**Hand-over after the customer visit**

The customer surveys iron-bearing dune sand for mining clients and builds its own field equipment. Today its crews carry sacks of sand to a laboratory. They want a small tracked sand mining crawler. It drives slowly over a plot, digs the top layer, takes out the magnetic grains dry, keeps them, and puts the other sand back on the ground. An operator follows and steers it by radio.

They will build two a year in their own workshop and repair them in camp with hand tools. It is a middle-priced product: cost matters, but less than a lost field day.

What they need:

- Dig at least 5 mm deep and process at least 35 kg of sand an hour, driving at 15 mm/s.
- Hold 0.3 kg of concentrate (about 2.7 kg per litre). A gloved hand must be able to take it off without tools.
- Work on slopes of up to 20 degrees in any direction, without raw sand getting into the concentrate.
- Run 12.5 hours on one charge on level sand, drawing 5.9 W at most on average. Their supply is 11.1 V lithium-ion. Their chargers give 12.6 V and 1.5 A through a 5.5 × 2.1 mm plug.
- Travel fully assembled in their crate, 800 × 600 × 450 mm inside, and weigh no more than 5.5 kg.
- Cross flat, firm ground between plots without digging.
- Survive blown sand and sun that heats surfaces to 60 °C. It works in dry weather only.
- Cope with the stones and roots in the sand. They may stay on the plot, but must not choke the machine.
- Carry a hand-operated stop that takes power off every drive and stays off until it is released. This is their site rule.

**Design reasoning**

**What the plot and the slope ask**

35 kg an hour is 9.7 g/s. I budget 4.3 kg for the machine and 0.35 kg for concentrate, 4.65 kg in all. On 20 degrees this pulls downhill with 4.65 × 9.81 × sin 20° = 15.6 N. Blown sand rules the details: every sliding joint that can be avoided is one less to seal.

**One lift, then gravity**

A chain of scoops with a separator behind it would fit the 600 mm length, but its many joints would work in the sand. I choose one wheel with nine buckets on ten places. It lifts the sand to its top, and everything after that is a fall. The separator stands in the wheel's open middle, so no conveyor joins the two. The crate's 450 mm caps the wheel; I take a lip circle of 400 mm with its axis 193 mm above the soles.

The axle lies along the direction of travel. Laid across it, the wheel would force the two cross beams more than 400 mm apart. Along it, the beams stand 226 mm apart inside and hold the wheel and separator between them. The buckets then sweep sideways. The cut is 107 mm wide and 7.3 mm deep in its middle: 2/3 × 107 × 7.3 = 520 mm². At 15 mm/s and 1.6 g/cm³ that is 12.5 g/s, or 45 kg an hour.

The tenth place stays bare for travel. With ten buckets the parked wheel would clear flat ground by only 2.5 mm, and strike it if it stopped 2.5 degrees off. With the bare place down, the next lip stands 193 − 200.3 × cos 28.6° = 17 mm above the soles, the bucket ahead as high, and the wheel may stop 13 degrees late. The bucket behind the gap cuts 36 mm of the way instead of 18 and lifts 30 g instead of 15; its pocket holds 45 g. With the grousers sunk in it gets 46 g, and a gram may spill. So full a pocket pours sooner, more to one side of the hopper; what this does to the separation is to be tested.

The price of sweeping sideways is a side force. Rated wheel torque gives 1.5 / 0.2 = 7.5 N, which the tracks hold. A jam at 4 N m would give 20 N, and on a 20 degree cross slope that could push the crawler sideways. With the box empty the tracks have only 0.6 × 42.2 × cos 20° − 14.4 = 9.4 N to spare there, so the wheel's current limit is 0.26 A, which gives 1.6 N m, or 8 N; the price is that roots stop it sooner. The friction of 0.6 is a guess, and 8 N already needs (14.4 + 8) / (42.2 × cos 20°) = 0.565, so the grip test must settle the limit.

**Emptying without a running seal**

Each bucket empties inward through a grate of 1.5 mm slots, which widen inward so that grains do not wedge. Stones stay outside and fall from the bucket on its way down. Behind each grate a pocket carries the sand up, then tips it into a fixed twin hopper. A plain ring sliding against a fixed shoe would also hold the sand in, but would grind itself away. Here the fixed liner stands 3 mm clear of the wheel's rings.

The wheel turns on two sealed 6800 bearings behind the buckets. At the current limit, a jam's 8 N, 7.2 N of wheel weight and 3.9 N of sand, 123 mm ahead of the rear bearing, put 19.1 × 123 / 27 = 87 N on the front one. The gear teeth push with 21 N at a jam and add at most 17 N there; the sum of 104 N is well within its static rating of about 800 N.

An 18-tooth aluminium pinion drives a 108-tooth internal gear of printed nylon. The 30 rpm, 0.3 N m motor thus gives 5 rpm and, after losses, 1.5 N m. Sand of 0.4 kg at the lip circle needs 0.78 N m. The gear runs dry under a flared skirt with a felt lip.

**A magnetic drum standing upright**

A lying drum takes sand along one line. An upright one takes a curtain on each flank, so each carries half the flow. Two covered fans at 59 degrees, divided into lanes, pour curtains 40 mm wide and keep them spread when the machine leans.

The drum is 140 mm across, of 0.5 mm stainless sheet that magnets hardly drag on. Inside it 24 fixed neodymium blocks alternate in polarity, 1.5 mm from the shell. A gap in their ring is the release zone. Four cleats push the grains into it, a brush clears the drum, and the grains slide down a chute into the box. Thin magnets lose field in heat, hence grade N42H. I estimate 0.09 N m of friction against the motor's 0.15 N m.

**Tracks that let sand out**

The wheel sets the gauge: 200 mm of radius, 25 mm of clearance and 35 mm of half frame make 260 mm a side. A closed rubber belt would pack with sand and need a mould. I use 83 open ladder links a side, on stainless pins, with two-row sprockets and spoked rollers.

Climbing needs 7.8 N a track. Turning adds about 0.6 × 45.6 × 481 / 4 / 520 = 6.3 N. At the 19 mm pitch radius that is 0.27 N m, before belt friction and digging, against a rated 0.8 N m. At 10 rpm nine 13 mm links a turn give 19.5 mm/s.

Tensioning sliders have 11 mm of travel and take up 22 mm of belt, more than one link. The motor's shaft floats in the sprocket axle, so two bearings carry the belt pull and the gearbox only torque. The idler axles are stainless: the belt bends them with 104 MPa at rated pull, too much for plain aluminium that turns under load.

**A portal from flat sheet**

Rails and trusses are 6 mm ASA, which stands the sun. The beams are 4 mm ASA, 64 mm deep. If the crawler is lifted by one track, half its weight bends each beam at that end with about 22.8 N × 260 mm = 5.9 N m, or 3 MPa through the column of bolts. Printed shoulders join beams and trusses.

**Making two a year**

No mould pays at this volume. Most curved and hollow pieces are laser-sintered in PA12, which lets hopper and liner, or cone and hub, be one piece. The flat ASA pieces are routed, like the beams with their raised lip: under a laser ASA melts and gives off hydrogen cyanide. Shafts are turned.

Nylon grows more than steel. From 20 to 60 °C a 19 mm seat opens by about 98 × 10⁻⁶ × 40 × 19 = 0.07 mm, so I machine it 0.09 mm tight.

**Power, wires and the stop**

A 74 Wh pack and a sealed control box sit on the right deck. A white printed shade stands over the pack and down its outer side; two screws free it, four more the pack. A 2.4 GHz receiver on the control board listens to a hand-held transmitter, and when it hears nothing the controller stops all four motors. Its reach from inside the box is to be tested. I expect 0.09 A for each track, 0.14 A for the wheel, 0.09 A for the drum, 0.05 A for the logic and 0.01 A for the receiver: 0.47 A × 11.1 V = 5.2 W. The latching stop button breaks the motor supply; its 5 A rating covers 4.2 A with all four motors stalled. Current limits catch jams in wheel and drum. An inductive switch sees the heads of the ring gear's screws pass, one every 1.2 s. One screw is left out, and the first head after that double pause parks the wheel with its bare place down.

Cables are clipped behind the beams. The drum's cable runs outside the right truss, away from the buckets.

**Building and opening it**

The separator is stacked first, then the liner, wheel, carrier, beams and wheel drive. The side units are bolted on last, the plugs go in and the box is hung. In camp, a track motor comes off by four screws with the belt taut, the wheel's drive by two from behind, and the brush by two. Removing one link pin from the lower run opens a belt.

**Check against the customer's list**

- **Digging depth, 5 mm:** met over the middle 60 mm of the cut; it tapers toward the edges. There is no lift axis, so depth is fixed.
- **35 kg an hour at 15 mm/s:** 45 kg dug. I estimate that the hopper catches 95 % on the level and 90 % at 20 degrees of roll; to be tested.
- **0.3 kg of concentrate:** filled level, the box's 0.126 litre holds 0.34 kg; whether the chute fills it evenly is to be tested. The box lifts off by hand.
- **20 degree slopes:** met for motor torque. Grip, holding without a brake and clean concentrate are to be tested. Facing downhill, up to a tenth of the sand may miss the waste funnel and be lifted again.
- **12.5 hours, 5.9 W:** 5.2 W uses 65 of 74 Wh; to be tested.
- **Supply and charger:** the supply is met, and their plug fits a fused socket. A diode behind it takes a little of the charger's 12.6 V, so how full the pack gets is to be tested. Below 88 % it can't give the 65 Wh for 12.5 hours, and an ideal-diode circuit with less loss must then replace the diode.
- **Crate:** met; 697 mm wide over the motor guards, 537 mm long with the belts fully tensioned, and 401 mm high including the wheel below the soles.
- **5.5 kg:** 4.3 kg by budget; to be weighed.
- **Firm ground:** met by the sum above: parked with its bare place down, the wheel clears flat ground by 17 mm. A bump higher than that still meets a bucket, and the parking is to be tested.
- **Sand and 60 °C:** of a 19 mm bearing seat's grip under 0.02 mm is left at 60 °C, which tolerance and creep of the nylon can use up, so it isn't shown that the seats stay tight; the fit has to be worked out with both before release, and the rings bonded in if it fails; felt and brush wear and the battery's temperature in the sun are to be tested. Lithium-ion cells usually bear 60 °C in use and 45 °C on charge, so the pack has a sunshade, and its protection board cuts off at both. Bare PA12 embrittles in strong sunlight: the exposed printed pieces need a UV-resistant coating, which isn't in the model yet.
- **Stones and roots:** the grates keep stones out; roots are to be tested.
- **Stop:** met.
- **Hand tools:** met for track motors, wheel drive, brush and belts. Missed for the drum's motor and felt: they are reached only by taking wheel and separator apart, which is a workshop job. To ask the customer: may these two wait for the workshop, or shall the separator be redesigned to open with the wheel in place?
- **Cost:** not costed.

The drum's repair waits for the customer's answer. How the separator could open with the wheel in place has still to be worked out, and the model below doesn't have it.

design.py (build123d, millimetres) builds the pieces and their assembly, and ends with product, the parts list, where each made piece names the folder of its shop programs. Its other words: bodies: what moves as one, the first standing still; joins: how the copies of a body hold; joints: a tree, each at 0 in the pose drawn; stops: copies that meet at the end of a range; couples: gears, screws, belts and cables; rolls: how it runs on the floor; cables: drawn only; order: each copy with the way it comes from, and how far; show: about six seconds of the product at work; along: threaded on before the wire is fixed; bends: pressed aside as the other moves; digs: goes into the ground; carries: the load of its use; yearly: how many are made in a year; spec: the ratings, loads, sizes and flows of such a product; drives: what moves each axis; tools: tool points with their payload. Part 1 of 4:

FILE: design.py
"""Tracked sand crawler: a bucket wheel feeds dune sand to a dry magnetic drum separator."""

import math
from collections import defaultdict

from build123d import *


# ---- General
WALL = 1.5  # printed shells
THIN_WALL = 1.2  # printed guides for sand
PLAY = 0.2  # between printed pieces that push together
LEAD = 0.5  # lead-in chamfers
M3, M3_CLEAR, M3_SINK, WASHER_T = 3, 3.4, 6.8, 0.5
PILOT, SMALL_PILOT, SMALL_CLEAR = 2.3, 1.7, 2.5  # holes for thread-forming screws 2.9 and 2.2
BOSS, SMALL_BOSS, HEAD_ROOM = 7, 6, 6  # bosses for them, and a counterbore
INSERT_D, INSERT_L, INSERT_HOLE = 4, 4, 5.5  # heat-set inserts M3
SMALL_BORE, SMALL_RACE, SMALL_OD, SMALL_W, SMALL_FLANGE, SMALL_FLANGE_W = 5, 7.6, 13, 4, 15, 1  # bearing F695
BIG_BORE, BIG_RACE, BIG_OD, BIG_W = 10, 12.9, 19, 5  # bearing 6800
THIN_RACE, THIN_OD, THIN_W, THIN_RELIEF = 11.3, 15, 4, 13.6  # bearing 6700
SMALL_SEAT, THIN_SEAT, BIG_SEAT = SMALL_OD - 0.06, THIN_OD - 0.07, BIG_OD - 0.09  # plastic outgrows steel: these stay tight to 65 C
BIG_SHOULDER, BIG_RELIEF = 12.6, 16.5  # each touches one ring only
SMALL_CLIP, BIG_CLIP = (4, 9, 0.7), (8, 16, 1)  # DIN 6799: groove, outside, thickness
GROOVE_PLAY, END_FLOAT = 0.05, 0.15

# ---- Track; a side unit has its origin on the ground under its middle
TRACK_X, TRACK_W, AXLE_Z = 260, 55, 23.5
PITCH, TEETH, RUN = 13, 9, 37  # RUN: pitches from idler to sprocket
HALF_BASE = RUN * PITCH / 2
PITCH_R = PITCH / 2 / math.sin(math.pi / TEETH)
PIN_LINE = PITCH_R * math.cos(math.pi / 2 / TEETH)  # the straight runs, above and below the axles
GROUSER_H, GROUSER_W = AXLE_Z - PIN_LINE, 2.6
KNUCKLE_D, SHOE_H, WINDOW_W = 5.2, 3.7, 31
TONGUE_X, TONGUE_W, HINGE_GAP = 21.5, 4, 0.4
HORN_H, HORN_TIP = 3, 1.2  # guide horns run between the rollers' treads and beside the sprocket
PIN_D, PIN_L, PIN_TIGHT, PIN_FREE, PIN_CHAMFER = 2, 54, 1.95, 2.2, 0.3
ROLLER_YS, ROLLER_D, IDLER_D = (-152, 0, 152), 32.2, 30.4
TREAD_W, ROLLER_HUB, ROLLER_BORE, ROLLER_SPOKES, SPOKE_W = 11, 9, 4.95, 5, 3
SPROCKET_TIP, SEAT_D, FLANK_ANGLE, ROW_W, SPROCKET_W, SPROCKET_HUB = 43, 5.6, 35, 4.5, 26, 17
RELIEF_D, RELIEF_R, HUB_FLAT = 5, 12, 7.5  # holes that let sand out of the sprocket

# ---- Side frame
FRAME_IN, PLATE_T = 29, 6  # from the track's middle to a side plate
FRAME_OUT = FRAME_IN + PLATE_T
RAIL_H, RAIL_TAIL, TAIL_R = 28, 22.5, 10
RAIL_TOP = AXLE_Z + RAIL_H / 2
MID_SPACER_Y, END_SPACER_Y, SPACER_SCREWS, SPACER_BAR = 71, 213, 15, (3, 8)
SKID_W, SKID_H, MID_SKID_L, END_SKID_L = 11, 23, 36, 16
TAB_W, TAB_H = 12, 11.5  # the truss's joint with the rail
PORTAL_Y, POST_W, POST_TOP, POST_FOOT, POST_R = 111, 23, 182, 124, 8
TOE_Y, TOE_L, TOE_H, TOE_SCREW_Y, TOE_PILOT = 210, 9, 4, 205.5, 7
CHORD_Z, CHORD_TOP = 52, 66  # the upper rail of the truss
FOOT_IN, FOOT_OUT, BRACE_Y, LEG_IN, CROTCH_Z = 48, 80, 57, 183, 118
DECK_T, DECK_L, CEMENT = 2, 352, 0.05
DECK_TOP = CHORD_Z + DECK_T
BRIDGE_BACK, BRIDGE_CREST, BRIDGE_TOP, BRIDGE_NOSE, BRIDGE_LOW = 165, 169, 67, 186, 50
BRIDGE_SCREW, DECK_SCREW = (171, 59), (14, 170.5)
SLIDER_T, SLACKEN, TIGHTEN, SLIDER_TAIL = 4, 3, 8, 41  # the tensioner takes up 22 mm of belt, 2 %, or more than a link
GUIDE_X, GUIDE_T, LUG_T, LUG_W, JACK_L, JACK_Z = (-20, 6), 2, 5, 11, 20, 3.4
CLAMP_BAR, CLAMP_X = (6, 23, 6), END_SPACER_Y - HALF_BASE
LUG_X = CLAMP_X + CLAMP_BAR[0] / 2 + SLACKEN
POD, POD_FLOOR, POD_BRIM, POD_SIDE, POD_PILOT = (31.4, 28.4), 3, 1.5, 5, (11.6, 2)  # the track motor's guard
POD_SCREW, POD_EAR, POD_EAR_T = (15.5, 10), 8, 4.5
ROLLER_GROOVE = FRAME_OUT + SMALL_FLANGE_W + END_FLOAT
HUB_NOSE_D, HUB_END = SMALL_RACE - PLAY, FRAME_OUT + SMALL_FLANGE_W - SMALL_W - END_FLOAT  # a roller's hub reaches to both inner rings
AXLE_NOSE = 2.35  # an axle's end beyond the start of its groove
DRIVE_AXLE_D, DRIVE_STEP, DRIVE_END, SOCKET_DEPTH, SOCKET_PILOT, SOCKET_PLAY = 11, (7, 3), 34.5, 9, 13, 0.1
BLOCK_L, BLOCK_H, BLOCK_T = 21, 19, 5.5  # the motor slider's bearing block, in the rail's slot
DRIVE_SHOULDER = FRAME_OUT - SMALL_FLANGE_W - 2 * END_FLOAT  # the inboard bearing's flange lies in the rail's slot

# ---- Portal; heights from the wheel's axis
AXIS_Z = 193
BEAM_L, BEAM_H, BEAM_T, LIP_H, LIP_T, LIP_L = 437, 64, 4, 9, 1, 414
BOLT_X, BOLT_PITCH, BOLTS, BOLT_D, BOLT_CLEAR = 213.5, 9, 7, 2.5, 2.9
LAP_T, LAP_X = 4, 208  # the shoulder's tongue behind the beam
BEAM_IN = PORTAL_Y + LAP_T / 2
BEAM_OUT = BEAM_IN + BEAM_T
CENTRE_SCREW_X = 16.5
HALF_WIDTH, SHOULDER_LOW, SHOULDER_EAVE, SHOULDER_TOP, EAVE_L, RIDGE_X = 300, -62, -3, 36, 11, 222
SHOULDER_T, CHEEK_T, FLUTE_W, FLUTE_DEPTH, FLUTE_PITCH, FLUTES, FLUTE_MARGIN = 6, 10, 3.5, 0.7, 5.5, 7, 4
POST_SCREW_ZS, POST_SCREW_SINK = (-55, -38), 2.5

# ---- Gear motors 25 mm (tracks, wheel) and 16 mm (drum)
MOTOR_D, GEARBOX_L, CAN_D, CAN_L, END_CAP_L = 25, 22, 24.4, 18, 5
MOTOR_SHAFT, MOTOR_FLAT, MOTOR_SHAFT_L, MOTOR_FLAT_L, MOTOR_BOSS, MOTOR_BOSS_H = 6, 2.5, 17, 14, 10, 2
MOTOR_PCD, MOTOR_THREAD_L, MOTOR_JOURNAL, MICRO_JOURNAL, SHAFT_COLLAR = 19, 6, 10, 6, 1
MICRO_D, MICRO_L, MICRO_SHAFT, MICRO_FLAT, MICRO_SHAFT_L, MICRO_BOSS, MICRO_PCD, MICRO_SCREW = 16, 32, 3, 1, 10, 5, 11, 2
TRACK_SHAFT_L, TRACK_FLAT_L, SET_SCREW_L = 16, 10, 6
TRACK_SPEED, WHEEL_SPEED, DRUM_SPEED = 60, 30, 180  # degrees a second

# ---- Bucket wheel; its origin, and the separator's, is where wheel axis and drum axis cross
HUB_Y = -26
RING_R, RING_IN, WHEEL_W, RING_T = 158, 133, 64, 2
RIM_HALF = WHEEL_W / 2 - RING_T
BUCKETS, FITTED, WHEEL_POSE = 10, 9, 14  # the last of the ten places stays bare
BUCKET_WALL, EAR_R, EAR, EAR_PIN = 1.6, 11, (0, 149), (7.5, 153)  # (x, z) of a bucket that stands upright
BUCKET_TIP, BUCKET_KNEE, BUCKET_HEEL, BUCKET_LAND, BUCKET_BLEND = (-73, 186.5), (0, 190), (19.5, 170), 0.8, 4
CUT_DEPTH = round(Vector(BUCKET_TIP).rotate(Axis.Z, -WHEEL_POSE).Y - AXIS_Z, 1)
BUCKET_HALF = WHEEL_W / 2 + BUCKET_WALL
LEDGE_X, LEDGE_W, LEDGE_T = (-26, 14), 5, 3  # a bucket rests on the rim by a ledge inside each cheek
PORT_W, SLOT_W, SLOT_BACK, SLOT_PITCH, SLOTS = 46, 1.5, 1.9, 3, 15  # the grate under each bucket
GRATE_FROM, GRATE_ROWS, ROW_ARC, SLOT_ARC = 98, 3, 4.35, 3.8  # degrees
VANE_ROOT, VANE_LIP, POCKET_END = (13, 156), (-12, 134), -47  # the pocket under it
RIM_LUG = RIM_HALF - PORT_W / 2
PARKED = 14  # within one bucket's pitch; with the bare place down, the buckets beside it stand 17 mm above the soles
DISH_Y, DISH_R, DISH_RIB, WHEEL_HUB_D, WHEEL_HUB_END = 94, 48, 3, 26, 126
MODULE, RING_TEETH, PINION_TEETH, BACKLASH, PRESSURE_ANGLE = 1.5, 108, 18, 0.35, 20
GEAR_RATIO, PINION_Z = RING_TEETH / PINION_TEETH, MODULE * (PINION_TEETH - RING_TEETH) / 2
GEAR_Y, GEAR_W, GEAR_RIM, GEAR_SCREW_R, GEAR_SCREWS = 98, 8, 86, 89.5, BUCKETS
INDEX_D, INDEX_L, INDEX_Y, INDEX_SEAT = 8, 30, 110, 122  # the index switch sees one gear screw's head for each bucket
THIN_NUT_FLATS, THIN_NUT_CORNERS, THIN_NUT_H = 13, 15, 4  # ISO 4035 M8 x 1
INDEX_ANGLE = -PARKED - 360 / GEAR_SCREWS
GEAR_MARK = 6  # this gear screw is left out: when the next head reaches the switch, the bare place is down
SKIRT = [(93.2, WHEEL_W / 2), (93.2, 100), (107, 111), (107, 117.5), (109, 120)]  # (radius, y) of its inside
COVER_R, GEAR_SEAL_R = 99, (94, SKIRT[2][0] + 0.5)
CARRIER_Y, CARRIER_BASE, CARRIER_CUP, CARRIER_RIB = 114, 6, 30, 45
FLANGE_D, FLANGE_T, FLANGE_SCREW, PINION_PASS, MESH_SETTING = 39, 3, 22, 33, 0.7
FLANGE_Y = CARRIER_Y + WALL
YOKE_W, YOKE_H, YOKE_T, YOKE_KNEE, YOKE_END = 68, 18, 2, -46, -91  # ribs from the carrier's cup to the motor's flange
PINION_HUB, PINION_SCREW_Y, PINION_PLAY = 16, 110.5, 0.04
PINION_FACES, PINION_TOP = (-1, GEAR_W + 1), FLANGE_Y - 1 - GEAR_Y
CARRIER_END = BEAM_IN - HUB_Y
PAD_Y = BEAM_IN + HUB_Y  # the housing's pads, at front and rear
AXLE_FLANGE_D, AXLE_FLANGE_T, AXLE_PCD, AXLE_THREAD, AXLE_THREAD_Y, AXLE_END = 34, 3, 25, 8, 141, 156
THREAD_RELIEF_D, THREAD_RELIEF_W = 6.2, 2.5

# ---- Separator
LINER_R, LINER_W, RETURN_W, RETURN_Y = RING_IN - 2 * SLOT_W, 58, 56, -12  # middlings go back into the wheel by a notch at the bottom
HOPPER_Z, HOPPER_L, HOPPER_RIM, HOPPER_FLOOR, HOPPER_SCREW = 70, 214, 3, 2, (60, 34)
HOPPER_TAB_X, HOPPER_TAB_W, HOPPER_TAB_T, HOPPER_TAB_Z = 38.5, 14, 3, (67, 81)
NOZZLE, NOZZLE_X, NOZZLE_Y, NOZZLE_Z = (5, 21), 42, -14, 72  # each of the two passes 30 g/s
HOPPER_SLOPE, MOUTH_Z, RIDGE_W = 55, 112, 1
HOUSING_R, HOUSING_Z, COLLAR_R, COLLAR_Z, COLLAR_TOP, NECK_R = 82.5, -46, 86, 29, 39, 84
BORE_R = HOUSING_R - WALL
COLLAR_SCREWS, FUNNEL_SCREWS, SPIGOT_H = (-68, -112, 40, 90, 140), (12, 90, 168, 225, 315), 8  # degrees from +x
SPINE_W, SPINE_Y = 14, 91  # leads the axle's bending moment into feed head and pedestal
DEFLECTOR_R, DEFLECTOR_Z = 75, (-2, 8)  # turns the sand onto the drum
CONE_R, CONE_Z, CONE_TOP, CONE_SKIRT = 72.2, 11, 66, 4  # the hood over the drum; its skirt reaches 4.5 mm down past the cap
DIVIDER_W, DIVIDER_DEPTH, DIVIDER_BULGE, SEAM_W, SEAM_DEPTH = 32, 4, 2, 1, 0.5
FAN_ANGLES, FAN_LANES, LANE_H, LANE_TOP = (-35, -3), 6, 6, 52  # the right feed fan, in degrees from +x
FAN_MOUTH, FAN_EAVE = (37, 53), 22  # radii of its floor and cover at the top, and the height of the cover's foot
BAY, BAY_R = (FUNNEL_SCREWS[-1] - 360, FUNNEL_SCREWS[0]), 73  # its sand falls between fences that stand on two of the pedestal's arms
WIRE_Z, WIRE_NOTCH_W, WIRE_NOTCH_TOP, WIRE_HOLE, BUNG_T = 34, 15, 36, 11, 3
WIRE_D, WIRE_X, TUNNEL_D, TUNNEL_Y = 1.6, 1.5, 14, -55  # the leads' way into the drum motor's cup
# z, half width, the y of front, widest line and rear, and how square the rear half is; the rear wall stands at 55 degrees
FUNNEL_ROWS = [(HOUSING_Z, 81, -81, 0, 24, 4), (-68, 62, -79, -14, 8.3, 3.5), (-100, 38, -75, -34, -14.6, 3), (-130, 23, -72, -54, -36, 2.5)]
FUNNEL_WALLS, FUNNEL_MOUTH, FUNNEL_RING_T = (2.1, 1.6, 1.9), 78, 2.5  # level thickness at sides, front and rear
FOOT_Y, FOOT_Z, FOOT_D, FOOT_WEB = -20, -118, 10, 4  # the liner's post
CHUTE_W, CHUTE_IN, CHUTE_Y, CHUTE_TOP, CHUTE_LIP, CHUTE_BACK = 56, 47, -91, -42, -96, -53
CHUTE_CHEEK, CHUTE_CHEEK_Z = (2, 10), -58
APRON_Y, APRON_Z = -73, -148
BOX_FRONT, BOX_Z, BOX_PLAY, BOX_LIFT = -146, (-145, -92), 0.4, 50
DOVETAIL_W, DOVETAIL_FLARE, DOVETAIL_H, DOVETAIL_TOP, SHELF = 16, 3, 4, -102, (36, 12)
ENTRY, ENTRY_L = 2.5, 10  # the dovetail's nose tapers and its socket flares by so much a side
APRON_LEAN = 7  # apron and dovetail lean out, so that the box rises clear of the beam's plugs
DRUM_R, DRUM_WALL, DRUM_Z = 70, 0.5, (-40, 7)
BASE_R, BASE_Z, FELT_Z, FELT_T, FELT_SEAT, FELT_OVER = 68, (-43, -41), -35, 1, (55, 60), 0.4
CLEAT, CLEATS, CLEAT_Z = (3, 30, 1), 4, -18
WIPER_AT, WIPER_Z, WIPER_BACK, WIPER_T, WIPER_BOW, WIPER_TIP = (19.5, -74.5), (-35, -2), 3, 0.6, (0.7, 4.3), (2.8, 8.1)
HATCH_X, HATCH_Y, HATCH_Z, HATCH_HOLDER, HATCH_SEAT, HATCH_EAR_T, HATCH_SCREW_ZS = 17, -65, (-37, -1.5), (14.5, 24), 63, 2, (-28, -10)
COLUMN_D, COLUMN_TOP, ARM_W = 24, -3, 3
SPINDLE_END, SPINDLE_FLANGE_D, SPINDLE_FLANGE, SPINDLE_PILOT, SPINDLE_TOP, CAP_SCREW_Y = -46.5, 28, (-1, 3), 8, 6, 10
CAP_SPIGOT, CAP_RIB, DOG_L, DOG_W, DOG_Z, DOG_SOCKET_TOP = 5, 9, 16, 6, 11, 15
CAP_RIBS, CAP_RIB_R = 16, (20, 58, 67)  # a rib has its full depth between the first two radii, and runs out at the third
MICRO_Z, MICRO_PLATE_D, MICRO_PLATE_T, MICRO_PLATE_SCREW = 21, 36, 1.5, 14
MAGNET, MAGNETS, MAGNET_R, MAGNET_Z, MAGNET_FROM, MAGNET_STEP = (2, 10, 25), 24, 66, -16, -58, 13.8
MAGNET_POCKET, CLAMP_R, CLAMP_ARC, CLAMP_T, CLAMP_D = 0.8, 45, 24, 2.5, 52
RELEASE, BLADE_T, BLADE_ROOT, BLADE_Z, SPLITTER_GAP, HOLDER_R, HOLDER_W = 18, 1.5, 80, (-42, 7), CLEAT[2] + 2 * SLOT_W, 76, 5

# ---- Electrics
BATTERY, BATTERY_Y, CAP_L, CAP_RIM, CAP_SCREW_X = (38, 72, 56), -60, 12, 2, 24.5
CAP_FOOT, CAP_EAR_T, BATTERY_PLUG, PLUG_DEPTH, PLUG_Y = (7, 14, 6), 4, (10.2, 9, 5.2), 5, 14  # the plug is an XT30
SHADE = (56, 78, -51)  # width, length and the foot of its outboard wall, from the top of its feet
CASE, CASE_Y, CASE_FLOOR, CASE_RIM, CASE_R, CASE_SCREW = (55, 108, 50), 46, 2, 3, 3, (22, 56)
GASKET_T, GASKET_FITTED, LID_T = 1.5, 1, 3  # the foam is squeezed by a third
LID_TONGUE, LID_EAR_X, LID_EAR_H = 5, 29.5, 10
BOARD, BOARD_Z, BOARD_SCREW, BOARD_HOLE = (48, 100, 1.6), 7, (20, 39), 2.7
RECEIVER, RECEIVER_Y = (14, 20, 4), 36
SOCKETS = {"battery": (0, -44), "switch": (18, -28), "stop": (18, -17), "charge": (-19, -29),
           "left": (-20, 24), "right": (20, 24), "wheel": (20, 8), "drum": (-20, 8), "index": (20, -3)}  # on the board
GROMMET_Z, GROMMET_PITCH, GROMMET_HOLE, GROMMET_D, SIDE_GROMMET_Y = 36, 9.5, 6, 9, -46
CABLE_D, TIE_W, TIE_HEAD, TRUSS_CLIP = 3.2, 2.5, 4, (154, 80)
BRACE_CLIP, SHOULDER_CLIPS = (-83, 88), ((23.6, 168), (-23.6, 204))  # (y, z) and (x, z) of the drum cable's clips
POWER_PLUG_H, SIGNAL_PLUG_H = 16.5, 9.8  # JST VH or NV, and XH, mated
BATTERY_PLUG_H, CHARGE_PLUG_H = 20, 17.6  # XT30 and Micro-Fit 3.0, mated
CHARGE_PITCH, STOP_PITCH, CABLE_BEND = 3, 5, 10  # pins of Micro-Fit 3.0 and JST NV; radius of the battery lead
STOP_Y, STOP_THREAD, SWITCH_Y, SWITCH_CUT, JACK_Y, JACK_THREAD, PANEL_Z = 2, 16, -32, (19, 12.7), -9, 8, 36
SEAL_T, SEAL_FITTED = 1, 0.8  # rubber washers under charging socket and stop button
JUNCTION, JUNCTION_Z, PLUG, PLUG_X, FEED_HOLE = (21, 9.5, 12), 14, (8, 7, 6), 5.7, 7
JUNCTION_SEAT = 8.5  # of its bolt's head
CLIP_SIZE, CLIP_STAND, CLIP_BORE, CLIP_Z = 10, 3.5, 3.3, 18  # adhesive cable clips

X, Y, Z = Vector(1, 0, 0), Vector(0, 1, 0), Vector(0, 0, 1)
ADD, CUT, KEEP = Mode.ADD, Mode.SUBTRACT, Mode.INTERSECT
BOTH = (-1, 1)
STANDING = (Align.CENTER, Align.CENTER, Align.MIN)


# ---------------------------------------------------------------- features

def span(width, middle=0):
    return middle - width / 2, middle + width / 2


def polar(radius, angle):
    return radius * math.cos(math.radians(angle)), radius * math.sin(math.radians(angle))


def corners(x, y):
    return [(a * x, b * y) for a in BOTH for b in BOTH]


def rectangle(width, depth, x=0, y=0):
    return [(x + a * width / 2, y + b * depth / 2) for a, b in ((-1, -1), (1, -1), (1, 1), (-1, 1))]


def toward(point, way, x_dir=None):
    """The place at a point whose z axis looks along way."""
    return Location(Plane(origin=point, x_dir=x_dir, z_dir=way))


def block(xs, ys, zs, mode=ADD):
    with Locations((sum(xs) / 2, sum(ys) / 2, sum(zs) / 2)):
        Box(*(abs(b - a) for a, b in (xs, ys, zs)), mode=mode)


def rod(diameter, start, way, length, mode=ADD):
    with Locations(toward(start, way)):
        Cylinder(diameter / 2, length, align=STANDING, mode=mode)


def bore(diameter, mouth, way, depth, lead=0):
    """A hole from its mouth along way, with a lead-in or countersink."""
    rod(diameter, mouth, way, depth, CUT)
    if lead:
        with Locations(toward(mouth, way)):
            Cone(diameter / 2 + lead, diameter / 2, lead, align=STANDING, mode=CUT)


def outline(plane, points):
    with BuildSketch(plane) as sketch:
        with BuildLine():
            Polyline(*points, close=True)
        make_face()
    return sketch.sketch


def prism(plane, points, ends, mode=ADD):
    extrude(outline(plane.offset(min(ends)), points), amount=abs(ends[1] - ends[0]), dir=plane.z_dir, mode=mode)


def lofted(*levels, mode=ADD):
    """Flat faces between level outlines, each given as (z, points)."""
    loft([outline(Plane.XY.offset(z), points) for z, points in levels], ruled=True, mode=mode)


def turned(points, axis=Axis.Z, mode=ADD):
    """A profile of (radius, place along the axis), revolved about Z or Y."""
    revolve(outline(Plane.XZ if axis == Axis.Z else Plane.XY, points), axis, mode=mode)


def tube(inner, outer, ends, axis=Axis.Z, mode=ADD):
    turned([(inner, ends[0]), (outer, ends[0]), (outer, ends[1]), (inner, ends[1])], axis, mode)


def radial_plane(angle):
    """The upright plane through the drum's axis: x is the radius, y the height."""
    return Plane.XZ.rotated((0, 0, angle))


def gear_outline(plane, teeth, root, tip, thicker):
    """Involute teeth between two radii, the first on the plane's x axis."""
    pitch_r = MODULE * teeth / 2
    base = pitch_r * math.cos(math.radians(PRESSURE_ANGLE))

    def involute(r):
        angle = math.acos(base / max(r, base))
        return math.tan(angle) - angle

    def flank(r, k, side):
        half = (math.pi * MODULE / 2 + thicker) / 2 / pitch_r + involute(pitch_r) - involute(r)
        return polar(r, 360 * k / teeth + side * math.degrees(half))

    start = max(root, base)
    with BuildSketch(plane) as sketch:
        with BuildLine():
            for k in range(teeth):
                for side in BOTH:
                    ThreePointArc(*(flank(r, k, side) for r in (start, (start + tip) / 2, tip)))
                    if root < base:
                        Line(flank(root, k, side), flank(base, k, side))
                Line(flank(tip, k, -1), flank(tip, k, 1))
                Line(flank(root, k, 1), flank(root, k + 1, -1))
        make_face()
    return sketch.sketch


# ---------------------------------------------------------------- track

def make_track_link():
    """Its own pin lies on the x axis, the next link's at y = PITCH; the sole looks down."""
    r = KNUCKLE_D / 2
    inner, outer = SPROCKET_W / 2 + HINGE_GAP, WINDOW_W / 2 - HINGE_GAP
    with BuildPart() as link:
        with BuildSketch(Plane.YZ):
            Circle(r)
            Polygon((-GROUSER_W / 2, -GROUSER_H), (GROUSER_W / 2, -GROUSER_H), polar(r, -17), polar(r, 197), align=None)
        extrude(amount=TRACK_W / 2, both=True)
        for s in BOTH:
            block((s * WINDOW_W / 2, s * TRACK_W / 2), (0, PITCH - r - HINGE_GAP), (-SHOE_H, r))
            block(span(TONGUE_W + 2 * HINGE_GAP, s * TONGUE_X), span(KNUCKLE_D + 2 * HINGE_GAP), span(PITCH), CUT)  # fork
            with BuildSketch(Plane.YZ.offset(s * TONGUE_X)):
                with Locations((PITCH - r, 0)):
                    SlotCenterToCenter(KNUCKLE_D, KNUCKLE_D)
            extrude(amount=TONGUE_W / 2, both=True)  # tongue
            lofted(*[(z, rectangle(outer - inner - less, length, s * (inner + outer) / 2)) for z, less, length in
                     ((0, 0, GROUSER_W), (r + HORN_H / 2, 0, GROUSER_W), (r + HORN_H, 2 * LEAD, HORN_TIP))])  # horn, pointed both ways
        bore(PIN_TIGHT, (TRACK_W / 2, 0, 0), -X, TRACK_W, PIN_CHAMFER)
        bore(PIN_FREE, (-WINDOW_W / 2, 0, 0), X, WINDOW_W)
        bore(PIN_FREE, (-TRACK_W / 2, PITCH - (PIN_FREE - PIN_D) / 2, 0), X, TRACK_W)  # set back by its play: the taut belt has the true pitch
    return link.part


def make_track_pin():
    """The end at +x is knurled, and goes in last."""
    with BuildPart() as pin:
        rod(PIN_D, (-PIN_L / 2, 0, 0), X, PIN_L)
        chamfer(pin.edges().filter_by(GeomType.CIRCLE), PIN_CHAMFER)
    return pin.part


def spoked_wheel(diameter):
    """Two open treads that run on the links' shoes; sand falls through between them."""
    half = PIN_L / 2
    with BuildPart() as wheel:
        Cylinder(ROLLER_HUB / 2, 2 * (HUB_END - 1))
        Cylinder(HUB_NOSE_D / 2, 2 * HUB_END)
        for s in BOTH:
            middle = s * (half - TREAD_W / 2)
            tube(diameter / 2 - WALL, diameter / 2, span(TREAD_W, middle))
            with PolarLocations(0, ROLLER_SPOKES):
                block((0, (diameter - WALL) / 2), span(SPOKE_W), span(SPOKE_W, middle))
        for s in BOTH:
            bore(ROLLER_BORE, (0, 0, s * HUB_END), -s * Z, HUB_END, 0.3)
        Cylinder(SMALL_BORE / 2 + PLAY, 2 * (half - TREAD_W), mode=CUT)
    return wheel.part


def make_road_roller():
    return spoked_wheel(ROLLER_D)


def make_idler():
    return spoked_wheel(IDLER_D)


def make_sprocket():
    seat = SEAT_D / 2
    touch = Vector(polar(seat, 90 + FLANK_ANGLE))
    far = touch + Vector(polar(SEAT_D, FLANK_ANGLE))
    with BuildPart() as sprocket:
        with BuildSketch(Plane.XY.offset(-SPROCKET_W / 2), Plane.XY.offset(SPROCKET_W / 2 - ROW_W)):
            Circle(SPROCKET_TIP / 2)
            with PolarLocations(PITCH_R, TEETH, 180):
                Circle(seat, mode=CUT)
                Polygon((touch.X, -touch.Y), (far.X, -far.Y), (far.X + seat, 0), (far.X, far.Y), (touch.X, touch.Y), align=None, mode=CUT)
            with PolarLocations(RELIEF_R, 6):
                Circle(RELIEF_D / 2, mode=CUT)
        extrude(amount=ROW_W)
        Cylinder(SPROCKET_HUB / 2, SPROCKET_W)
        block((HUB_FLAT, SPROCKET_HUB), span(SPROCKET_HUB), span(BOSS), CUT)  # seat of the cross screw
        for s in BOTH:
            bore(DRIVE_AXLE_D, (0, 0, s * SPROCKET_W / 2), -s * Z, SPROCKET_W, LEAD)
        bore(M3_CLEAR, (HUB_FLAT, 0, 0), -X, SPROCKET_HUB)
    return sprocket.part


def clip_groove(clip, start, way):
    groove, outside, thickness = clip
    tube(groove / 2, outside / 2, (start, start + way * (thickness + GROOVE_PLAY)), mode=CUT)


ROLLER_AXLE_HALF = ROLLER_GROOVE + AXLE_NOSE


def plain_axle():
    """Its only grooves lie outside the bearings, where nothing bends it."""
    with BuildPart() as axle:
        Cylinder(SMALL_BORE / 2, 2 * ROLLER_AXLE_HALF)  # seat for F695
        chamfer(axle.edges().filter_by(GeomType.CIRCLE), LEAD)
        for s in BOTH:
            clip_groove(SMALL_CLIP, s * ROLLER_GROOVE, s)
    return axle.part


def make_roller_axle():
    """Aluminium: 12 MPa with half the robot on one roller."""
    return plain_axle()


def make_idler_axle():
    """Stainless steel, which lasts at 240 MPa: the belt bends it with 61 MPa standing, 104 at rated pull and 158 at the current limit."""
    return plain_axle()


def stepped(start, steps):
    """The rising profile of a shaft from its steps (diameter, end), each with a lead-in."""
    points = []
    for diameter, end in steps:
        points += [(diameter / 2 - LEAD, start), (diameter / 2, start + math.copysign(LEAD, end - start)), (diameter / 2, end)]
        start = end
    return points


SPROCKET_AXLE = stepped(-FRAME_OUT - SLIDER_T, [(SMALL_BORE, -DRIVE_SHOULDER), (DRIVE_STEP[0], DRIVE_STEP[1] - DRIVE_SHOULDER),
                                                (DRIVE_AXLE_D - 0.05, FRAME_OUT - BLOCK_T - END_FLOAT)])
DRIVE_JOURNAL = stepped(DRIVE_END, [(BIG_BORE, SPROCKET_AXLE[-1][1])])  # seat for 6700


def shaft(profile):
    turned([(0, profile[0][1]), *profile, (0, profile[-1][1])])


def flatted_hole(plane, play):
    """For a motor's 6 mm flatted shaft; the flat looks along the plane's x axis."""
    with BuildSketch(plane) as sketch:
        Circle((MOTOR_SHAFT + play) / 2)
        with Locations((MOTOR_FLAT + (play + MOTOR_SHAFT) / 2, 0)):
            Rectangle(MOTOR_SHAFT, MOTOR_SHAFT, mode=CUT)
    return sketch.sketch


def make_sprocket_axle():
    """Its shoulders lie between two bearings; the motor's shaft floats in its socket, so the gearbox bears torque only."""
    with BuildPart() as axle:
        shaft(SPROCKET_AXLE + DRIVE_JOURNAL[::-1])
        bore(2 * MOTOR_FLAT, (0, 0, DRIVE_END), -Z, SOCKET_PILOT, 2 * LEAD)
        extrude(flatted_hole(Plane.XY.offset(DRIVE_END), SOCKET_PLAY), amount=-SOCKET_DEPTH, mode=CUT)
        bore(M3, (-DRIVE_AXLE_D, 0, 0), X, 2 * DRIVE_AXLE_D)  # 33 MPa of bending here at peak pull and 60 N of belt tension
    return axle.part


# ---------------------------------------------------------------- side frame

RAIL_SEATS = (-HALF_BASE, *ROLLER_YS)


def make_rail():
    """Lies flat: x along the track, y up from the axles."""
    with BuildPart() as rail:
        with BuildSketch() as plate:
            SlotCenterToCenter(2 * HALF_BASE, RAIL_H)
            with Locations((HALF_BASE, 0)):
                Rectangle(2 * RAIL_TAIL, RAIL_H)
            fillet(plate.vertices().group_by(Axis.X)[-1], TAIL_R)
            with Locations(*[(x, 0) for x in RAIL_SEATS]):
                Circle(SMALL_SEAT / 2, mode=CUT)  # seats for F695
            with Locations((HALF_BASE + (TIGHTEN - SLACKEN) / 2, 0)):
                SlotOverall(TIGHTEN + SLACKEN + BLOCK_L, BLOCK_H + 2 * PLAY, mode=CUT)
            with Locations(*corners(END_SPACER_Y, SPACER_SCREWS / 2), *[(s * MID_SPACER_Y, -SPACER_SCREWS / 2) for s in BOTH]):
                Circle(M3_CLEAR / 2, mode=CUT)
            with Locations(*[(s * MID_SPACER_Y, RAIL_H / 2) for s in BOTH]):
                RectangleRounded(TAB_W + PLAY, 2 * (TAB_H + PLAY), LEAD, mode=CUT)  # notches for the truss's tabs
        extrude(amount=PLATE_T / 2, both=True)
        for s in BOTH:
            bore(SMALL_PILOT, (s * TOE_SCREW_Y, RAIL_H / 2, 0), -Y, TOE_PILOT)
    return rail.part


def make_truss():
    """Lies flat: x along the track, y up from the ground."""
    post_in, post_out = span(POST_W, PORTAL_Y)
    tab_in, tab_out = span(TAB_W, MID_SPACER_Y)

    def leg(z):
        return LEG_IN + (PORTAL_Y - LEG_IN) * (z - RAIL_TOP) / (CROTCH_Z - RAIL_TOP), z

    with BuildPart() as truss:
        with BuildSketch() as plate:
            Polygon((0, CHORD_Z), (FOOT_IN, CHORD_Z), (FOOT_IN, RAIL_TOP), (tab_in, RAIL_TOP), (tab_in, RAIL_TOP - TAB_H),
                    (tab_out, RAIL_TOP - TAB_H), (tab_out, RAIL_TOP), (FOOT_OUT, RAIL_TOP), (FOOT_OUT, CHORD_Z), leg(CHORD_Z), leg(RAIL_TOP),
                    (TOE_Y, RAIL_TOP), (TOE_Y, RAIL_TOP + TOE_H), (TOE_Y - TOE_L, RAIL_TOP + TOE_H), (post_out, POST_FOOT), (post_out, POST_TOP),
                    (post_in, POST_TOP), (post_in, POST_FOOT), (BRACE_Y, CHORD_TOP), (0, CHORD_TOP), align=None)
            Polygon((FOOT_OUT, CHORD_TOP), leg(CHORD_TOP), leg(CROTCH_Z), align=None, mode=CUT)
            for height, radius in ((POST_TOP, POST_R), (POST_FOOT, POST_W), (CROTCH_Z, 2), (CHORD_TOP, 2), (CHORD_Z, 2), (RAIL_TOP - TAB_H, 1)):
                fillet([v for v in plate.vertices() if abs(v.Y - height) < 0.01 and v.X > 1], radius)
            with Locations((MID_SPACER_Y, AXLE_Z + SPACER_SCREWS / 2), *[(PORTAL_Y, AXIS_Z + z) for z in POST_SCREW_ZS]):
                Circle(M3_CLEAR / 2, mode=CUT)
            with Locations(BRIDGE_SCREW):
                Circle(SMALL_CLEAR / 2, mode=CUT)
            mirror(about=Plane.YZ)
        extrude(amount=PLATE_T / 2, both=True)
        for s in BOTH:
            bore(SMALL_CLEAR, (s * TOE_SCREW_Y, RAIL_TOP, 0), Y, TOE_H)
    return truss.part


def spacer(skid_length):
    """A slim bar between two skids. Where the ground lifts the belt, its shoes slide on the skids and its horns pass 4.5 mm under the bar."""
    inner = FRAME_IN - SKID_W
    with BuildPart() as part:
        with BuildSketch(Plane.YZ):
            SlotOverall(*SPACER_BAR[::-1], rotation=90)
        extrude(amount=inner)
        with BuildSketch(Plane.YZ.offset(inner)):
            Ellipse(skid_length / 2, SKID_H / 2)
            Ellipse(skid_length / 2 - WALL, SKID_H / 2 - WALL, mode=CUT)
            Rectangle(SPACER_BAR[0], SPACER_SCREWS)
            with Locations(*[(0, z) for z in span(SPACER_SCREWS)]):
                Circle(BOSS / 2)
        extrude(amount=SKID_W)
        for z in span(SPACER_SCREWS):
            bore(PILOT, (FRAME_IN, 0, z), -X, SKID_W, LEAD)
        mirror(about=Plane.YZ)
    return part.part


def make_spacer():
    return spacer(MID_SKID_L)


def make_end_spacer():
    return spacer(END_SKID_L)


BATTERY_SCREWS = [(x, BATTERY_Y + y) for x, y in corners(CAP_SCREW_X, (BATTERY[1] - CAP_L) / 2)]
CASE_SCREWS = [(x, CASE_Y + y) for x, y in corners(*CASE_SCREW)]


def deck(more_holes):
    with BuildPart() as plate:
        with BuildSketch():
            Rectangle(2 * (FRAME_IN - CEMENT), DECK_L)
            with Locations(*corners(*DECK_SCREW), *more_holes):
                Circle(SMALL_CLEAR / 2, mode=CUT)
        extrude(amount=DECK_T)
    return plate.part


def make_left_deck():
    return deck([])


def make_right_deck():
    return deck(CASE_SCREWS)


def make_bridge():
    """The sloping plate across the track; its origin is under the deck's end."""
    end = DECK_L / 2
    with BuildPart() as bridge:
        profile = [(BRIDGE_BACK, DECK_TOP), (end + PLAY, DECK_TOP), (end + PLAY, BRIDGE_LOW), (BRIDGE_NOSE, BRIDGE_LOW),
                   (BRIDGE_NOSE, CHORD_Z), (BRIDGE_CREST, BRIDGE_TOP), (BRIDGE_BACK, BRIDGE_TOP)]
        prism(Plane.YZ, [(y - end, z - CHORD_Z) for y, z in profile], span(2 * FRAME_IN))
        for s in BOTH:
            bore(SMALL_PILOT, (s * FRAME_IN, BRIDGE_SCREW[0] - end, BRIDGE_SCREW[1] - CHORD_Z), -s * X, 9)
            bore(SMALL_PILOT, (s * DECK_SCREW[0], DECK_SCREW[1] - end, DECK_T), Z, 8.5)
    return bridge.part


def slider_body(nose, radius):
    """A plate on the rail's outer face (z = 0), guided on its edges, with a lug that the jack screw pushes. It ends behind the belt's nose."""
    with BuildSketch() as plate:
        with Locations(((nose - SLIDER_TAIL) / 2, 0)):
            Rectangle(nose + SLIDER_TAIL, RAIL_H)
        fillet(plate.vertices().group_by(Axis.X)[-1], radius)
        with Locations(*[(CLAMP_X + (SLACKEN - TIGHTEN) / 2, y) for y in span(SPACER_SCREWS)]):
            SlotCenterToCenter(SLACKEN + TIGHTEN, M3_CLEAR, mode=CUT)
    extrude(plate.sketch, amount=SLIDER_T)
    for s in BOTH:
        block(GUIDE_X, (s * RAIL_H / 2, s * (RAIL_H / 2 + GUIDE_T)), (-PLATE_T / 2, SLIDER_T))
    block(GUIDE_X, span(RAIL_H + PLAY), (-PLATE_T, 0), CUT)
    block((LUG_X, LUG_X + LUG_T), span(LUG_W), (SLIDER_T, SLIDER_T + CLAMP_BAR[2]))


def make_motor_slider():
    """Carries the axle's outer bearing in an unbroken ring of 2 to 3 mm; the motor's pod shuts the room behind it."""
    with BuildPart() as slider:
        slider_body(POD_SCREW[0] + POD_EAR / 2, POD_EAR / 2)
        with BuildSketch():
            SlotOverall(BLOCK_L, BLOCK_H)
        extrude(amount=-BLOCK_T)
        bore(POD_PILOT[0] + PLAY, (0, 0, SLIDER_T), -Z, SLIDER_T, LEAD)
        bore(THIN_RELIEF, (0, 0, 0), -Z, BLOCK_T)
        bore(THIN_SEAT, (0, 0, -BLOCK_T), Z, THIN_W, 0.3)  # seat for 6700
        for x, y in corners(*POD_SCREW):
            bore(INSERT_D, (x, y, 0), Z, SLIDER_T)
    return slider.part


def make_motor_pod():
    """The track motor is screwed to its floor, and comes off the slider with it by four screws, with the belt taut.

    A sleeve round the gearbox runs on as a trough past the encoder's cap; it is 3 mm thick where it meets stones. +y is up.
    """
    length = POD_FLOOR + GEARBOX_L + CAN_L + END_CAP_L + POD_BRIM
    with BuildPart() as pod:
        with BuildSketch():
            Ellipse(POD[0] / 2, POD[1] / 2)
        extrude(amount=length)
        with BuildSketch():
            with Locations(*[(0, y) for y in span(2 * POD_SCREW[1])]):
                SlotCenterToCenter(2 * POD_SCREW[0], POD_EAR)
            with Locations(*corners(*POD_SCREW)):
                Circle(M3_CLEAR / 2, mode=CUT)
        extrude(amount=POD_EAR_T)
        shaft(stepped(-POD_PILOT[1], [(POD_PILOT[0], 0)]))
        bore(MOTOR_D + 2 * PLAY, (0, 0, length), -Z, length - POD_FLOOR, LEAD)
        block(span(POD[0]), (POD_SIDE, POD[1]), (POD_FLOOR + GEARBOX_L, length), CUT)
        bore(MOTOR_BOSS + PLAY, (0, 0, POD_FLOOR), -Z, MOTOR_BOSS_H + PLAY, LEAD)
        bore(MOTOR_SHAFT + 1, (0, 0, POD_FLOOR), -Z, POD_FLOOR + POD_PILOT[1])
        for y in span(MOTOR_PCD):
            bore(M3_CLEAR, (0, y, 0), Z, POD_FLOOR, (M3_SINK - M3_CLEAR) / 2)
    return pod.part


def make_clamp_bar():
    """Stays with the frame on the slider's two screws, and spreads their grip; the jack screw runs through it toward the sprocket."""
    with BuildPart() as bar:
        Box(*CLAMP_BAR, align=STANDING)
        for y in span(SPACER_SCREWS):
            bore(M3_CLEAR, (0, y, 0), Z, CLAMP_BAR[2])
        bore(M3, (-CLAMP_BAR[0] / 2, 0, JACK_Z), X, CLAMP_BAR[0])
    return bar.part


def make_bearing_slider():
    """The bearing goes in from the rail's side, so that its flange takes the axle's thrust."""
    with BuildPart() as slider:
        slider_body(RAIL_H / 2, TAIL_R)
        bore(SMALL_SEAT, (0, 0, 0), Z, SLIDER_T, 0.3)  # seat for F695
    return slider.part


# ---------------------------------------------------------------- portal

BOLT_ZS = [BOLT_PITCH * (k - (BOLTS - 1) / 2) for k in range(BOLTS)]
CHEEK = HALF_WIDTH - TRACK_X


def make_shoulder():
    """Its origin is over the track's middle at the height of the wheel's axis; +x is outward."""
    lap, beam_end, ridge = LAP_X - TRACK_X, BEAM_L / 2 + PLAY - TRACK_X, RIDGE_X - TRACK_X
    eave = CHEEK - EAVE_L

    def roof(x):
        return SHOULDER_TOP + (SHOULDER_EAVE - SHOULDER_TOP) * (x - ridge) / (eave - ridge)

    with BuildPart() as shoulder:
        with BuildSketch(Plane.XZ) as side:
            Polygon((-CHEEK, SHOULDER_LOW), (CHEEK, SHOULDER_LOW), (CHEEK, SHOULDER_EAVE), (eave, SHOULDER_EAVE), (ridge, SHOULDER_TOP),
                    (lap, SHOULDER_TOP), (lap, -BEAM_H / 2), (-CHEEK, -BEAM_H / 2), align=None)
            fillet([v for v in side.vertices() if v.Y >= SHOULDER_EAVE - 0.01], 3)
        extrude(amount=CHEEK_T / 2, both=True)
        tall = span(-3 * SHOULDER_LOW)
        for s in BOTH:
            block((lap, beam_end), (s * LAP_T / 2, s * CHEEK_T), tall, CUT)  # the beam lies on either face of the tongue
            block((-FRAME_OUT, FRAME_IN), (s * SHOULDER_T / 2, s * CHEEK_T), tall, CUT)
            with BuildSketch(Plane.XZ.offset(s * SHOULDER_T / 2)):
                for k in range(FLUTES):
                    x = FLUTE_PITCH * (k - (FLUTES - 1) / 2)
                    with Locations((x, (roof(x) + SHOULDER_LOW) / 2)):
                        SlotOverall(roof(x) - SHOULDER_LOW - 2 * FLUTE_MARGIN, FLUTE_W, rotation=90)
            extrude(amount=FLUTE_DEPTH, both=True, mode=CUT)
        for s in BOTH:
            a, b = span(PLATE_T + PLAY, s * (FRAME_IN + PLATE_T / 2))
            prism(Plane.XZ, [(a - LEAD, SHOULDER_LOW), (b + LEAD, SHOULDER_LOW), (b, SHOULDER_LOW + 1), (b, POST_TOP - AXIS_Z),
                             (a, POST_TOP - AXIS_Z), (a, SHOULDER_LOW + 1)], span(CHEEK_T), CUT)  # slot for a truss's post
            for z in POST_SCREW_ZS:
                bore(HEAD_ROOM, (s * CHEEK, 0, z), -s * X, POST_SCREW_SINK)
                bore(M3_CLEAR, (s * CHEEK, 0, z), -s * X, PLATE_T)
                bore(PILOT, (s * FRAME_IN, 0, z), -s * X, 9)
        for z in BOLT_ZS:
            bore(BOLT_CLEAR, (BOLT_X - TRACK_X, -LAP_T / 2, z), Y, LAP_T)
    return shoulder.part


BEAM_HOLES = [(s * BOLT_X, z, BOLT_CLEAR) for s in BOTH for z in BOLT_ZS] + [(s * CENTRE_SCREW_X, 0, M3_CLEAR) for s in BOTH]
FRONT_HOLES = [(0, JUNCTION_Z, BOLT_CLEAR), (PLUG_X + 1.3, JUNCTION_Z, FEED_HOLE)]
REAR_HOLES = [(0, 0, BIG_BORE + PLAY)]  # for the wheel's axle


def beam(holes):
    """Lies flat on its inner face, with the lip up."""
    with BuildPart() as plate:
        Box(BEAM_L, BEAM_H, BEAM_T, align=STANDING)
        block(span(LIP_L), (BEAM_H / 2 - LIP_H, BEAM_H / 2), (BEAM_T, BEAM_T + LIP_T))
        for x, y, diameter in BEAM_HOLES + holes:
            bore(diameter, (x, y, 0), Z, BEAM_T)
    return plate.part


def make_front_beam():
    return beam(FRONT_HOLES)


def make_rear_beam():
    return beam(REAR_HOLES)


# ---------------------------------------------------------------- bucket wheel

def bucket_holes(plane, large, small):
    with BuildSketch(plane) as holes:
        with PolarLocations(0, BUCKETS):
            for at, diameter in ((EAR, large), (EAR_PIN, small)):
                with Locations(at):
                    Circle(diameter / 2)
    return holes.sketch

def make_bucket():
    """A scoop whose cheeks straddle the wheel; its lip runs out in a bevel."""
    ear, tip, knee, heel = (Vector(p) for p in (EAR, BUCKET_TIP, BUCKET_KNEE, BUCKET_HEEL))
    lip = tip - Y * BUCKET_LAND

    def tangent(point, side):
        ray = point - ear
        return ear + ray.normalized().rotate(Axis.Z, side * math.degrees(math.acos(EAR_R / ray.length))) * EAR_R

    back, mouth = tangent(heel, -1), tangent(lip, 1)
    with BuildPart() as bucket:
        with BuildSketch(Plane.XZ) as side:
            with BuildLine():
                Polyline(mouth, lip, tip, knee, heel, back)
                ThreePointArc(back, ear - Y * EAR_R, mouth)
            make_face()
            fillet([side.vertices().sort_by_distance(corner)[0] for corner in (knee, heel)], BUCKET_BLEND)
        extrude(amount=BUCKET_HALF, both=True)
        with BuildSketch(Plane.XZ) as room:
            Polygon(back * 3 - heel * 2, heel, knee, tip * 2 - knee, align=None)
            offset(amount=-BUCKET_WALL, kind=Kind.INTERSECTION)
            fillet([room.vertices().sort_by_distance(corner)[0] for corner in (knee, heel)], BUCKET_BLEND - BUCKET_WALL)
            Circle(RING_R + PLAY)
        extrude(amount=WHEEL_W / 2 + CEMENT, both=True, mode=CUT)
        with BuildSketch(Plane.XZ.offset(-BUCKET_HALF), Plane.XZ.offset(WHEEL_W / 2 - LEDGE_W)):
            Circle(RING_R + LEDGE_T)
            Circle(RING_R + CEMENT, mode=CUT)
            with Locations((sum(LEDGE_X) / 2, RING_R)):
                Rectangle(LEDGE_X[1] - LEDGE_X[0], RING_R, mode=KEEP)
        extrude(amount=LEDGE_W + BUCKET_WALL)
        for (x, z), diameter in ((EAR, M3_CLEAR), (EAR_PIN, SMALL_CLEAR)):
            bore(diameter, (x, -BUCKET_HALF, z), Y, 2 * BUCKET_HALF)
    return bucket.part


def make_front_ring():
    with BuildPart() as ring:
        with BuildSketch():
            Circle(RING_R)
            Circle(RING_IN, mode=CUT)
        extrude(amount=RING_T)
        extrude(bucket_holes(Plane.XY, M3_CLEAR, SMALL_CLEAR), amount=RING_T, mode=CUT)
    return ring.part


def make_rim():
    """A band with a grate and a pocket under each bucket. The bare place has no slots; its pocket lifts what falls back into the wheel there.

    Stones stay on the grate and fall out of the bucket on its way down; the slots widen inward, so that no grain pegs them.
    The pocket has no running joint: with the bucket's heel, its floor holds 45 g of sand until its lip is over the hopper, 57 to 123 degrees above level.
    The floor is so steep that the usual fill pours about the top of the wheel, half to each side of the hopper's ridge.
    """
    root, lip = Vector(VANE_ROOT), Vector(VANE_LIP)
    slope = (root - lip).normalized()
    top, under = root + slope * BOSS, slope.rotate(Axis.Z, -90) * WALL
    turns = [Rot(0, 360 * k / BUCKETS, 0) for k in range(BUCKETS)]
    with BuildPart() as slots:
        with BuildSketch(*[Plane.XY.rotated((0, k * ROW_ARC - GRATE_FROM, 0)) for k in range(GRATE_ROWS)]):
            with GridLocations(0, SLOT_PITCH, 1, SLOTS):
                inside, outside = RING_R - WALL - CEMENT, RING_R + CEMENT
                Polygon((inside, -SLOT_BACK / 2), (outside, -SLOT_W / 2), (outside, SLOT_W / 2), (inside, SLOT_BACK / 2), align=None)
        revolve(axis=Axis.Y, revolution_arc=SLOT_ARC)
    with BuildPart() as pocket:
        prism(Plane.XZ, [lip, lip + under, top + under, top], span(2 * RIM_HALF))
        for s in BOTH:
            prism(Plane.XZ, [lip, top, (POCKET_END, top.Y)], (s * PORT_W / 2, s * (PORT_W / 2 + THIN_WALL)))
            block((-BOSS / 2, EAR_PIN[0] + BOSS / 2), (s * PORT_W / 2, s * RIM_HALF), (EAR[1] - BOSS / 2, RING_R))  # lug for the bucket screws
        rod(2 * (RING_R - WALL / 2), (0, -RIM_HALF, 0), Y, 2 * RIM_HALF, KEEP)
    with BuildPart() as rim:
        tube(RING_R - WALL, RING_R, span(2 * RIM_HALF), Axis.Y)
        with Locations(*turns):
            add(pocket.part)
        for y in (-RIM_HALF, PORT_W / 2):
            extrude(bucket_holes(Plane.XZ.offset(y), PILOT, SMALL_PILOT), amount=RIM_LUG, mode=CUT)
        with Locations(*turns[:FITTED]):
            add(slots.part, mode=CUT)
    return rim.part


GEAR_EARS = [polar(GEAR_SCREW_R, 360 * k / GEAR_SCREWS) for k in range(GEAR_SCREWS)]
INDEX_AT = Vector(GEAR_SCREW_R, INDEX_SEAT, 0).rotate(Axis.Y, -INDEX_ANGLE)


def make_dish():
    """The wheel's conical body: rear ring, cone and hub. The gear's skirt flares out over the fixed cover, so that spilled sand rolls off outside it."""
    edge = WHEEL_W / 2
    with BuildPart() as dish:
        turned([(0, RIM_HALF), (RING_R, RIM_HALF), (RING_R, edge), (RING_IN + 2, edge), (DISH_R, DISH_Y + WALL), (0, DISH_Y + WALL)], Axis.Y)
        turned(SKIRT + [(r + THIN_WALL, y - THIN_WALL / 2) for r, y in SKIRT[::-1]], Axis.Y)
        for x, z in GEAR_EARS:
            rod(BOSS + 1, (x, edge, z), Y, GEAR_Y - edge)
            bore(PILOT, (x, GEAR_Y, z), -Y, 10, LEAD)
        turned([(0, DISH_Y), (DISH_R / 2, DISH_Y + WALL), (WHEEL_HUB_D / 2, DISH_Y + BIG_W), (WHEEL_HUB_D / 2, WHEEL_HUB_END), (0, WHEEL_HUB_END)], Axis.Y)
        for k in range(GEAR_SCREWS):  # ribs from the hub to the cone
            prism(Plane.XY.rotated((0, 360 * (k + 0.5) / GEAR_SCREWS, 0)),
                  [(BIG_OD / 2, DISH_Y), (DISH_R + 16, DISH_Y - 12), (DISH_R - 4, GEAR_Y + 4), (BIG_OD / 2, CARRIER_Y - WALL)], span(DISH_RIB))
        turned([(0, RIM_HALF), (RING_IN, RIM_HALF), (RING_IN, edge), (DISH_R, DISH_Y), (0, DISH_Y)], Axis.Y, CUT)
        bore(BIG_RELIEF, (0, DISH_Y, 0), Y, WHEEL_HUB_END - DISH_Y)
        bore(BIG_SEAT, (0, DISH_Y, 0), Y, BIG_W, LEAD)  # seats for 6800
        bore(BIG_SEAT, (0, WHEEL_HUB_END, 0), -Y, BIG_W, LEAD)
        extrude(bucket_holes(Plane.XZ.offset(-edge), M3_CLEAR, SMALL_CLEAR), amount=RING_T, mode=CUT)
    return dish.part


def make_ring_gear():
    pitch_r = MODULE * RING_TEETH / 2
    with BuildPart() as gear:
        Cylinder(GEAR_RIM, GEAR_W, align=STANDING)
        with BuildSketch():
            with PolarLocations(GEAR_RIM, GEAR_SCREWS):
                SlotCenterToCenter(2 * (GEAR_SCREW_R - GEAR_RIM), BOSS)
            with Locations(*GEAR_EARS):
                Circle(M3_CLEAR / 2, mode=CUT)
        extrude(amount=GEAR_W)
        extrude(gear_outline(Plane.XY, RING_TEETH, pitch_r - 0.85 * MODULE, pitch_r + 1.25 * MODULE, BACKLASH / 2), amount=GEAR_W, dir=Z, mode=CUT)
    return gear.part


def make_pinion():
    """Solid 7075, so its broached flat bears the 28 MPa of a jam. z counts from the ring gear's front face; flat and set screw look along +y."""
    pitch_r = MODULE * PINION_TEETH / 2
    with BuildPart() as pinion:
        teeth = gear_outline(Plane.XY.offset(PINION_FACES[0]), PINION_TEETH, pitch_r - 1.25 * MODULE, pitch_r + MODULE, -BACKLASH / 2)
        extrude(teeth, amount=PINION_FACES[1] - PINION_FACES[0], dir=Z)
        Cylinder(PINION_HUB / 2, PINION_TOP, align=STANDING)
        extrude(flatted_hole(Plane.XY.rotated((0, 0, 90)), PINION_PLAY), amount=PINION_TOP, both=True, mode=CUT)
        bore(2 * MOTOR_FLAT, (0, 0, PINION_TOP), -Z, 2 * LEAD, 2 * LEAD)
        bore(M3, (0, PINION_HUB / 2, PINION_SCREW_Y - GEAR_Y), -Y, PINION_HUB / 2)
    return pinion.part


def make_wheel_carrier():
    """On the rear beam: covers the gear from inside the skirt's mouth, carries the motor's flange and takes the axle's tail."""
    cup, base = CARRIER_CUP / 2, CARRIER_END - CARRIER_BASE
    with BuildPart() as carrier:
        turned([(0, CARRIER_Y), (COVER_R, CARRIER_Y), (COVER_R, FLANGE_Y), (cup + WALL, FLANGE_Y), (cup + WALL, CARRIER_END), (0, CARRIER_END)], Axis.Y)
        prism(Plane.XY, [(-CARRIER_RIB, CARRIER_Y), (CARRIER_RIB, CARRIER_Y), (CENTRE_SCREW_X, base), (-CENTRE_SCREW_X, base)], span(WALL))
        prism(Plane.YZ, [(CARRIER_Y, -CARRIER_RIB), (CARRIER_END - 1, 0), (CARRIER_Y, CARRIER_RIB)], span(WALL))
        with BuildSketch(Plane.XZ.offset(-CARRIER_Y)):  # a yoke keeps the pinion square to the ring gear; it is open below, so that sand falls out
            outer, inner = YOKE_W / 2, YOKE_W / 2 - YOKE_T
            Polygon((cup + WALL / 2, 0), (cup + WALL / 2 - YOKE_T, 0), (inner, YOKE_KNEE), (inner, YOKE_END), (outer, YOKE_END), (outer, YOKE_KNEE), align=None)
            mirror(about=Plane.YZ)
            with Locations((0, YOKE_KNEE + YOKE_T / 2)):
                Rectangle(2 * inner, YOKE_T)
        extrude(amount=-YOKE_H)
        with BuildSketch(Plane.XZ.offset(-CARRIER_END)):
            SlotCenterToCenter(2 * CENTRE_SCREW_X, 2.5 * INSERT_D)
        extrude(amount=CARRIER_BASE + 1)
        bore(CARRIER_CUP, (0, CARRIER_Y, 0), Y, base - 1 - CARRIER_Y)
        turned([(0, WHEEL_HUB_END), (BIG_SHOULDER / 2, WHEEL_HUB_END), (BIG_SHOULDER / 2, WHEEL_HUB_END + 1), (BIG_OD / 2, base), (0, base)], Axis.Y)
        bore(BIG_BORE + PLAY, (0, WHEEL_HUB_END, 0), Y, CARRIER_END - WHEEL_HUB_END)
        bore(PINION_PASS, (0, FLANGE_Y, PINION_Z), -Y, WALL, LEAD)
        with Locations(Rot(0, -INDEX_ANGLE, 0)):  # a stirrup that the index switch's two nuts clamp; the inner one is captive
            near, far = span(THIN_NUT_CORNERS + PLAY, GEAR_SCREW_R)
            block((near, far + WALL), (CARRIER_Y, INDEX_SEAT), span(THIN_NUT_FLATS + 2 * (PLAY + WALL)))
            block((near, far), (FLANGE_Y, FLANGE_Y + PLAY + THIN_NUT_H), span(THIN_NUT_FLATS + 2 * PLAY), CUT)
        bore(INDEX_D + PLAY, INDEX_AT, -Y, INDEX_SEAT - CARRIER_Y, LEAD)
        for s in BOTH:
            bore(INSERT_D, (s * CENTRE_SCREW_X, CARRIER_END, 0), -Y, INSERT_HOLE)
            rod(2 * INSERT_D, (s * FLANGE_SCREW, FLANGE_Y, PINION_Z), -Y, INSERT_HOLE + 1)
            bore(INSERT_D, (s * FLANGE_SCREW, FLANGE_Y, PINION_Z), -Y, INSERT_HOLE)
    return carrier.part


def make_gear_seal():
    """A felt lip on the cover's rim. It is cut oversize, trails outward in the skirt's mouth, and drags with 0.15 N m."""
    with BuildPart() as felt:
        tube(*GEAR_SEAL_R, (0, FELT_T))
    return felt.part


def make_motor_flange():
    """Motor and pinion come out with it from behind, under the beam; its slots set the mesh."""
    with BuildPart() as flange:
        with BuildSketch():
            Circle(FLANGE_D / 2)
            RectangleRounded(2 * FLANGE_SCREW + 10, 2 * BOSS, 4)
            with Locations(*[(x, 0) for x in span(2 * FLANGE_SCREW)]):
                SlotCenterToCenter(2 * MESH_SETTING, M3_CLEAR, rotation=90, mode=CUT)
        extrude(amount=FLANGE_T)
        bore(MOTOR_BOSS + PLAY, (0, 0, FLANGE_T), -Z, FLANGE_T, LEAD)
        for x in span(MOTOR_PCD):
            bore(M3_CLEAR, (x, 0, 0), Z, FLANGE_T, (M3_SINK - M3_CLEAR) / 2)
    return flange.part


WHEEL_AXLE = stepped(AXLE_END - PAD_Y, [(AXLE_THREAD, AXLE_THREAD_Y - PAD_Y), (BIG_BORE, DISH_Y - PAD_Y), (BIG_SHOULDER, AXLE_FLANGE_T), (AXLE_FLANGE_D, 0)])
AXLE_SCREWS = [polar(AXLE_PCD / 2, angle) for angle in (45, 135, 225, 315)]
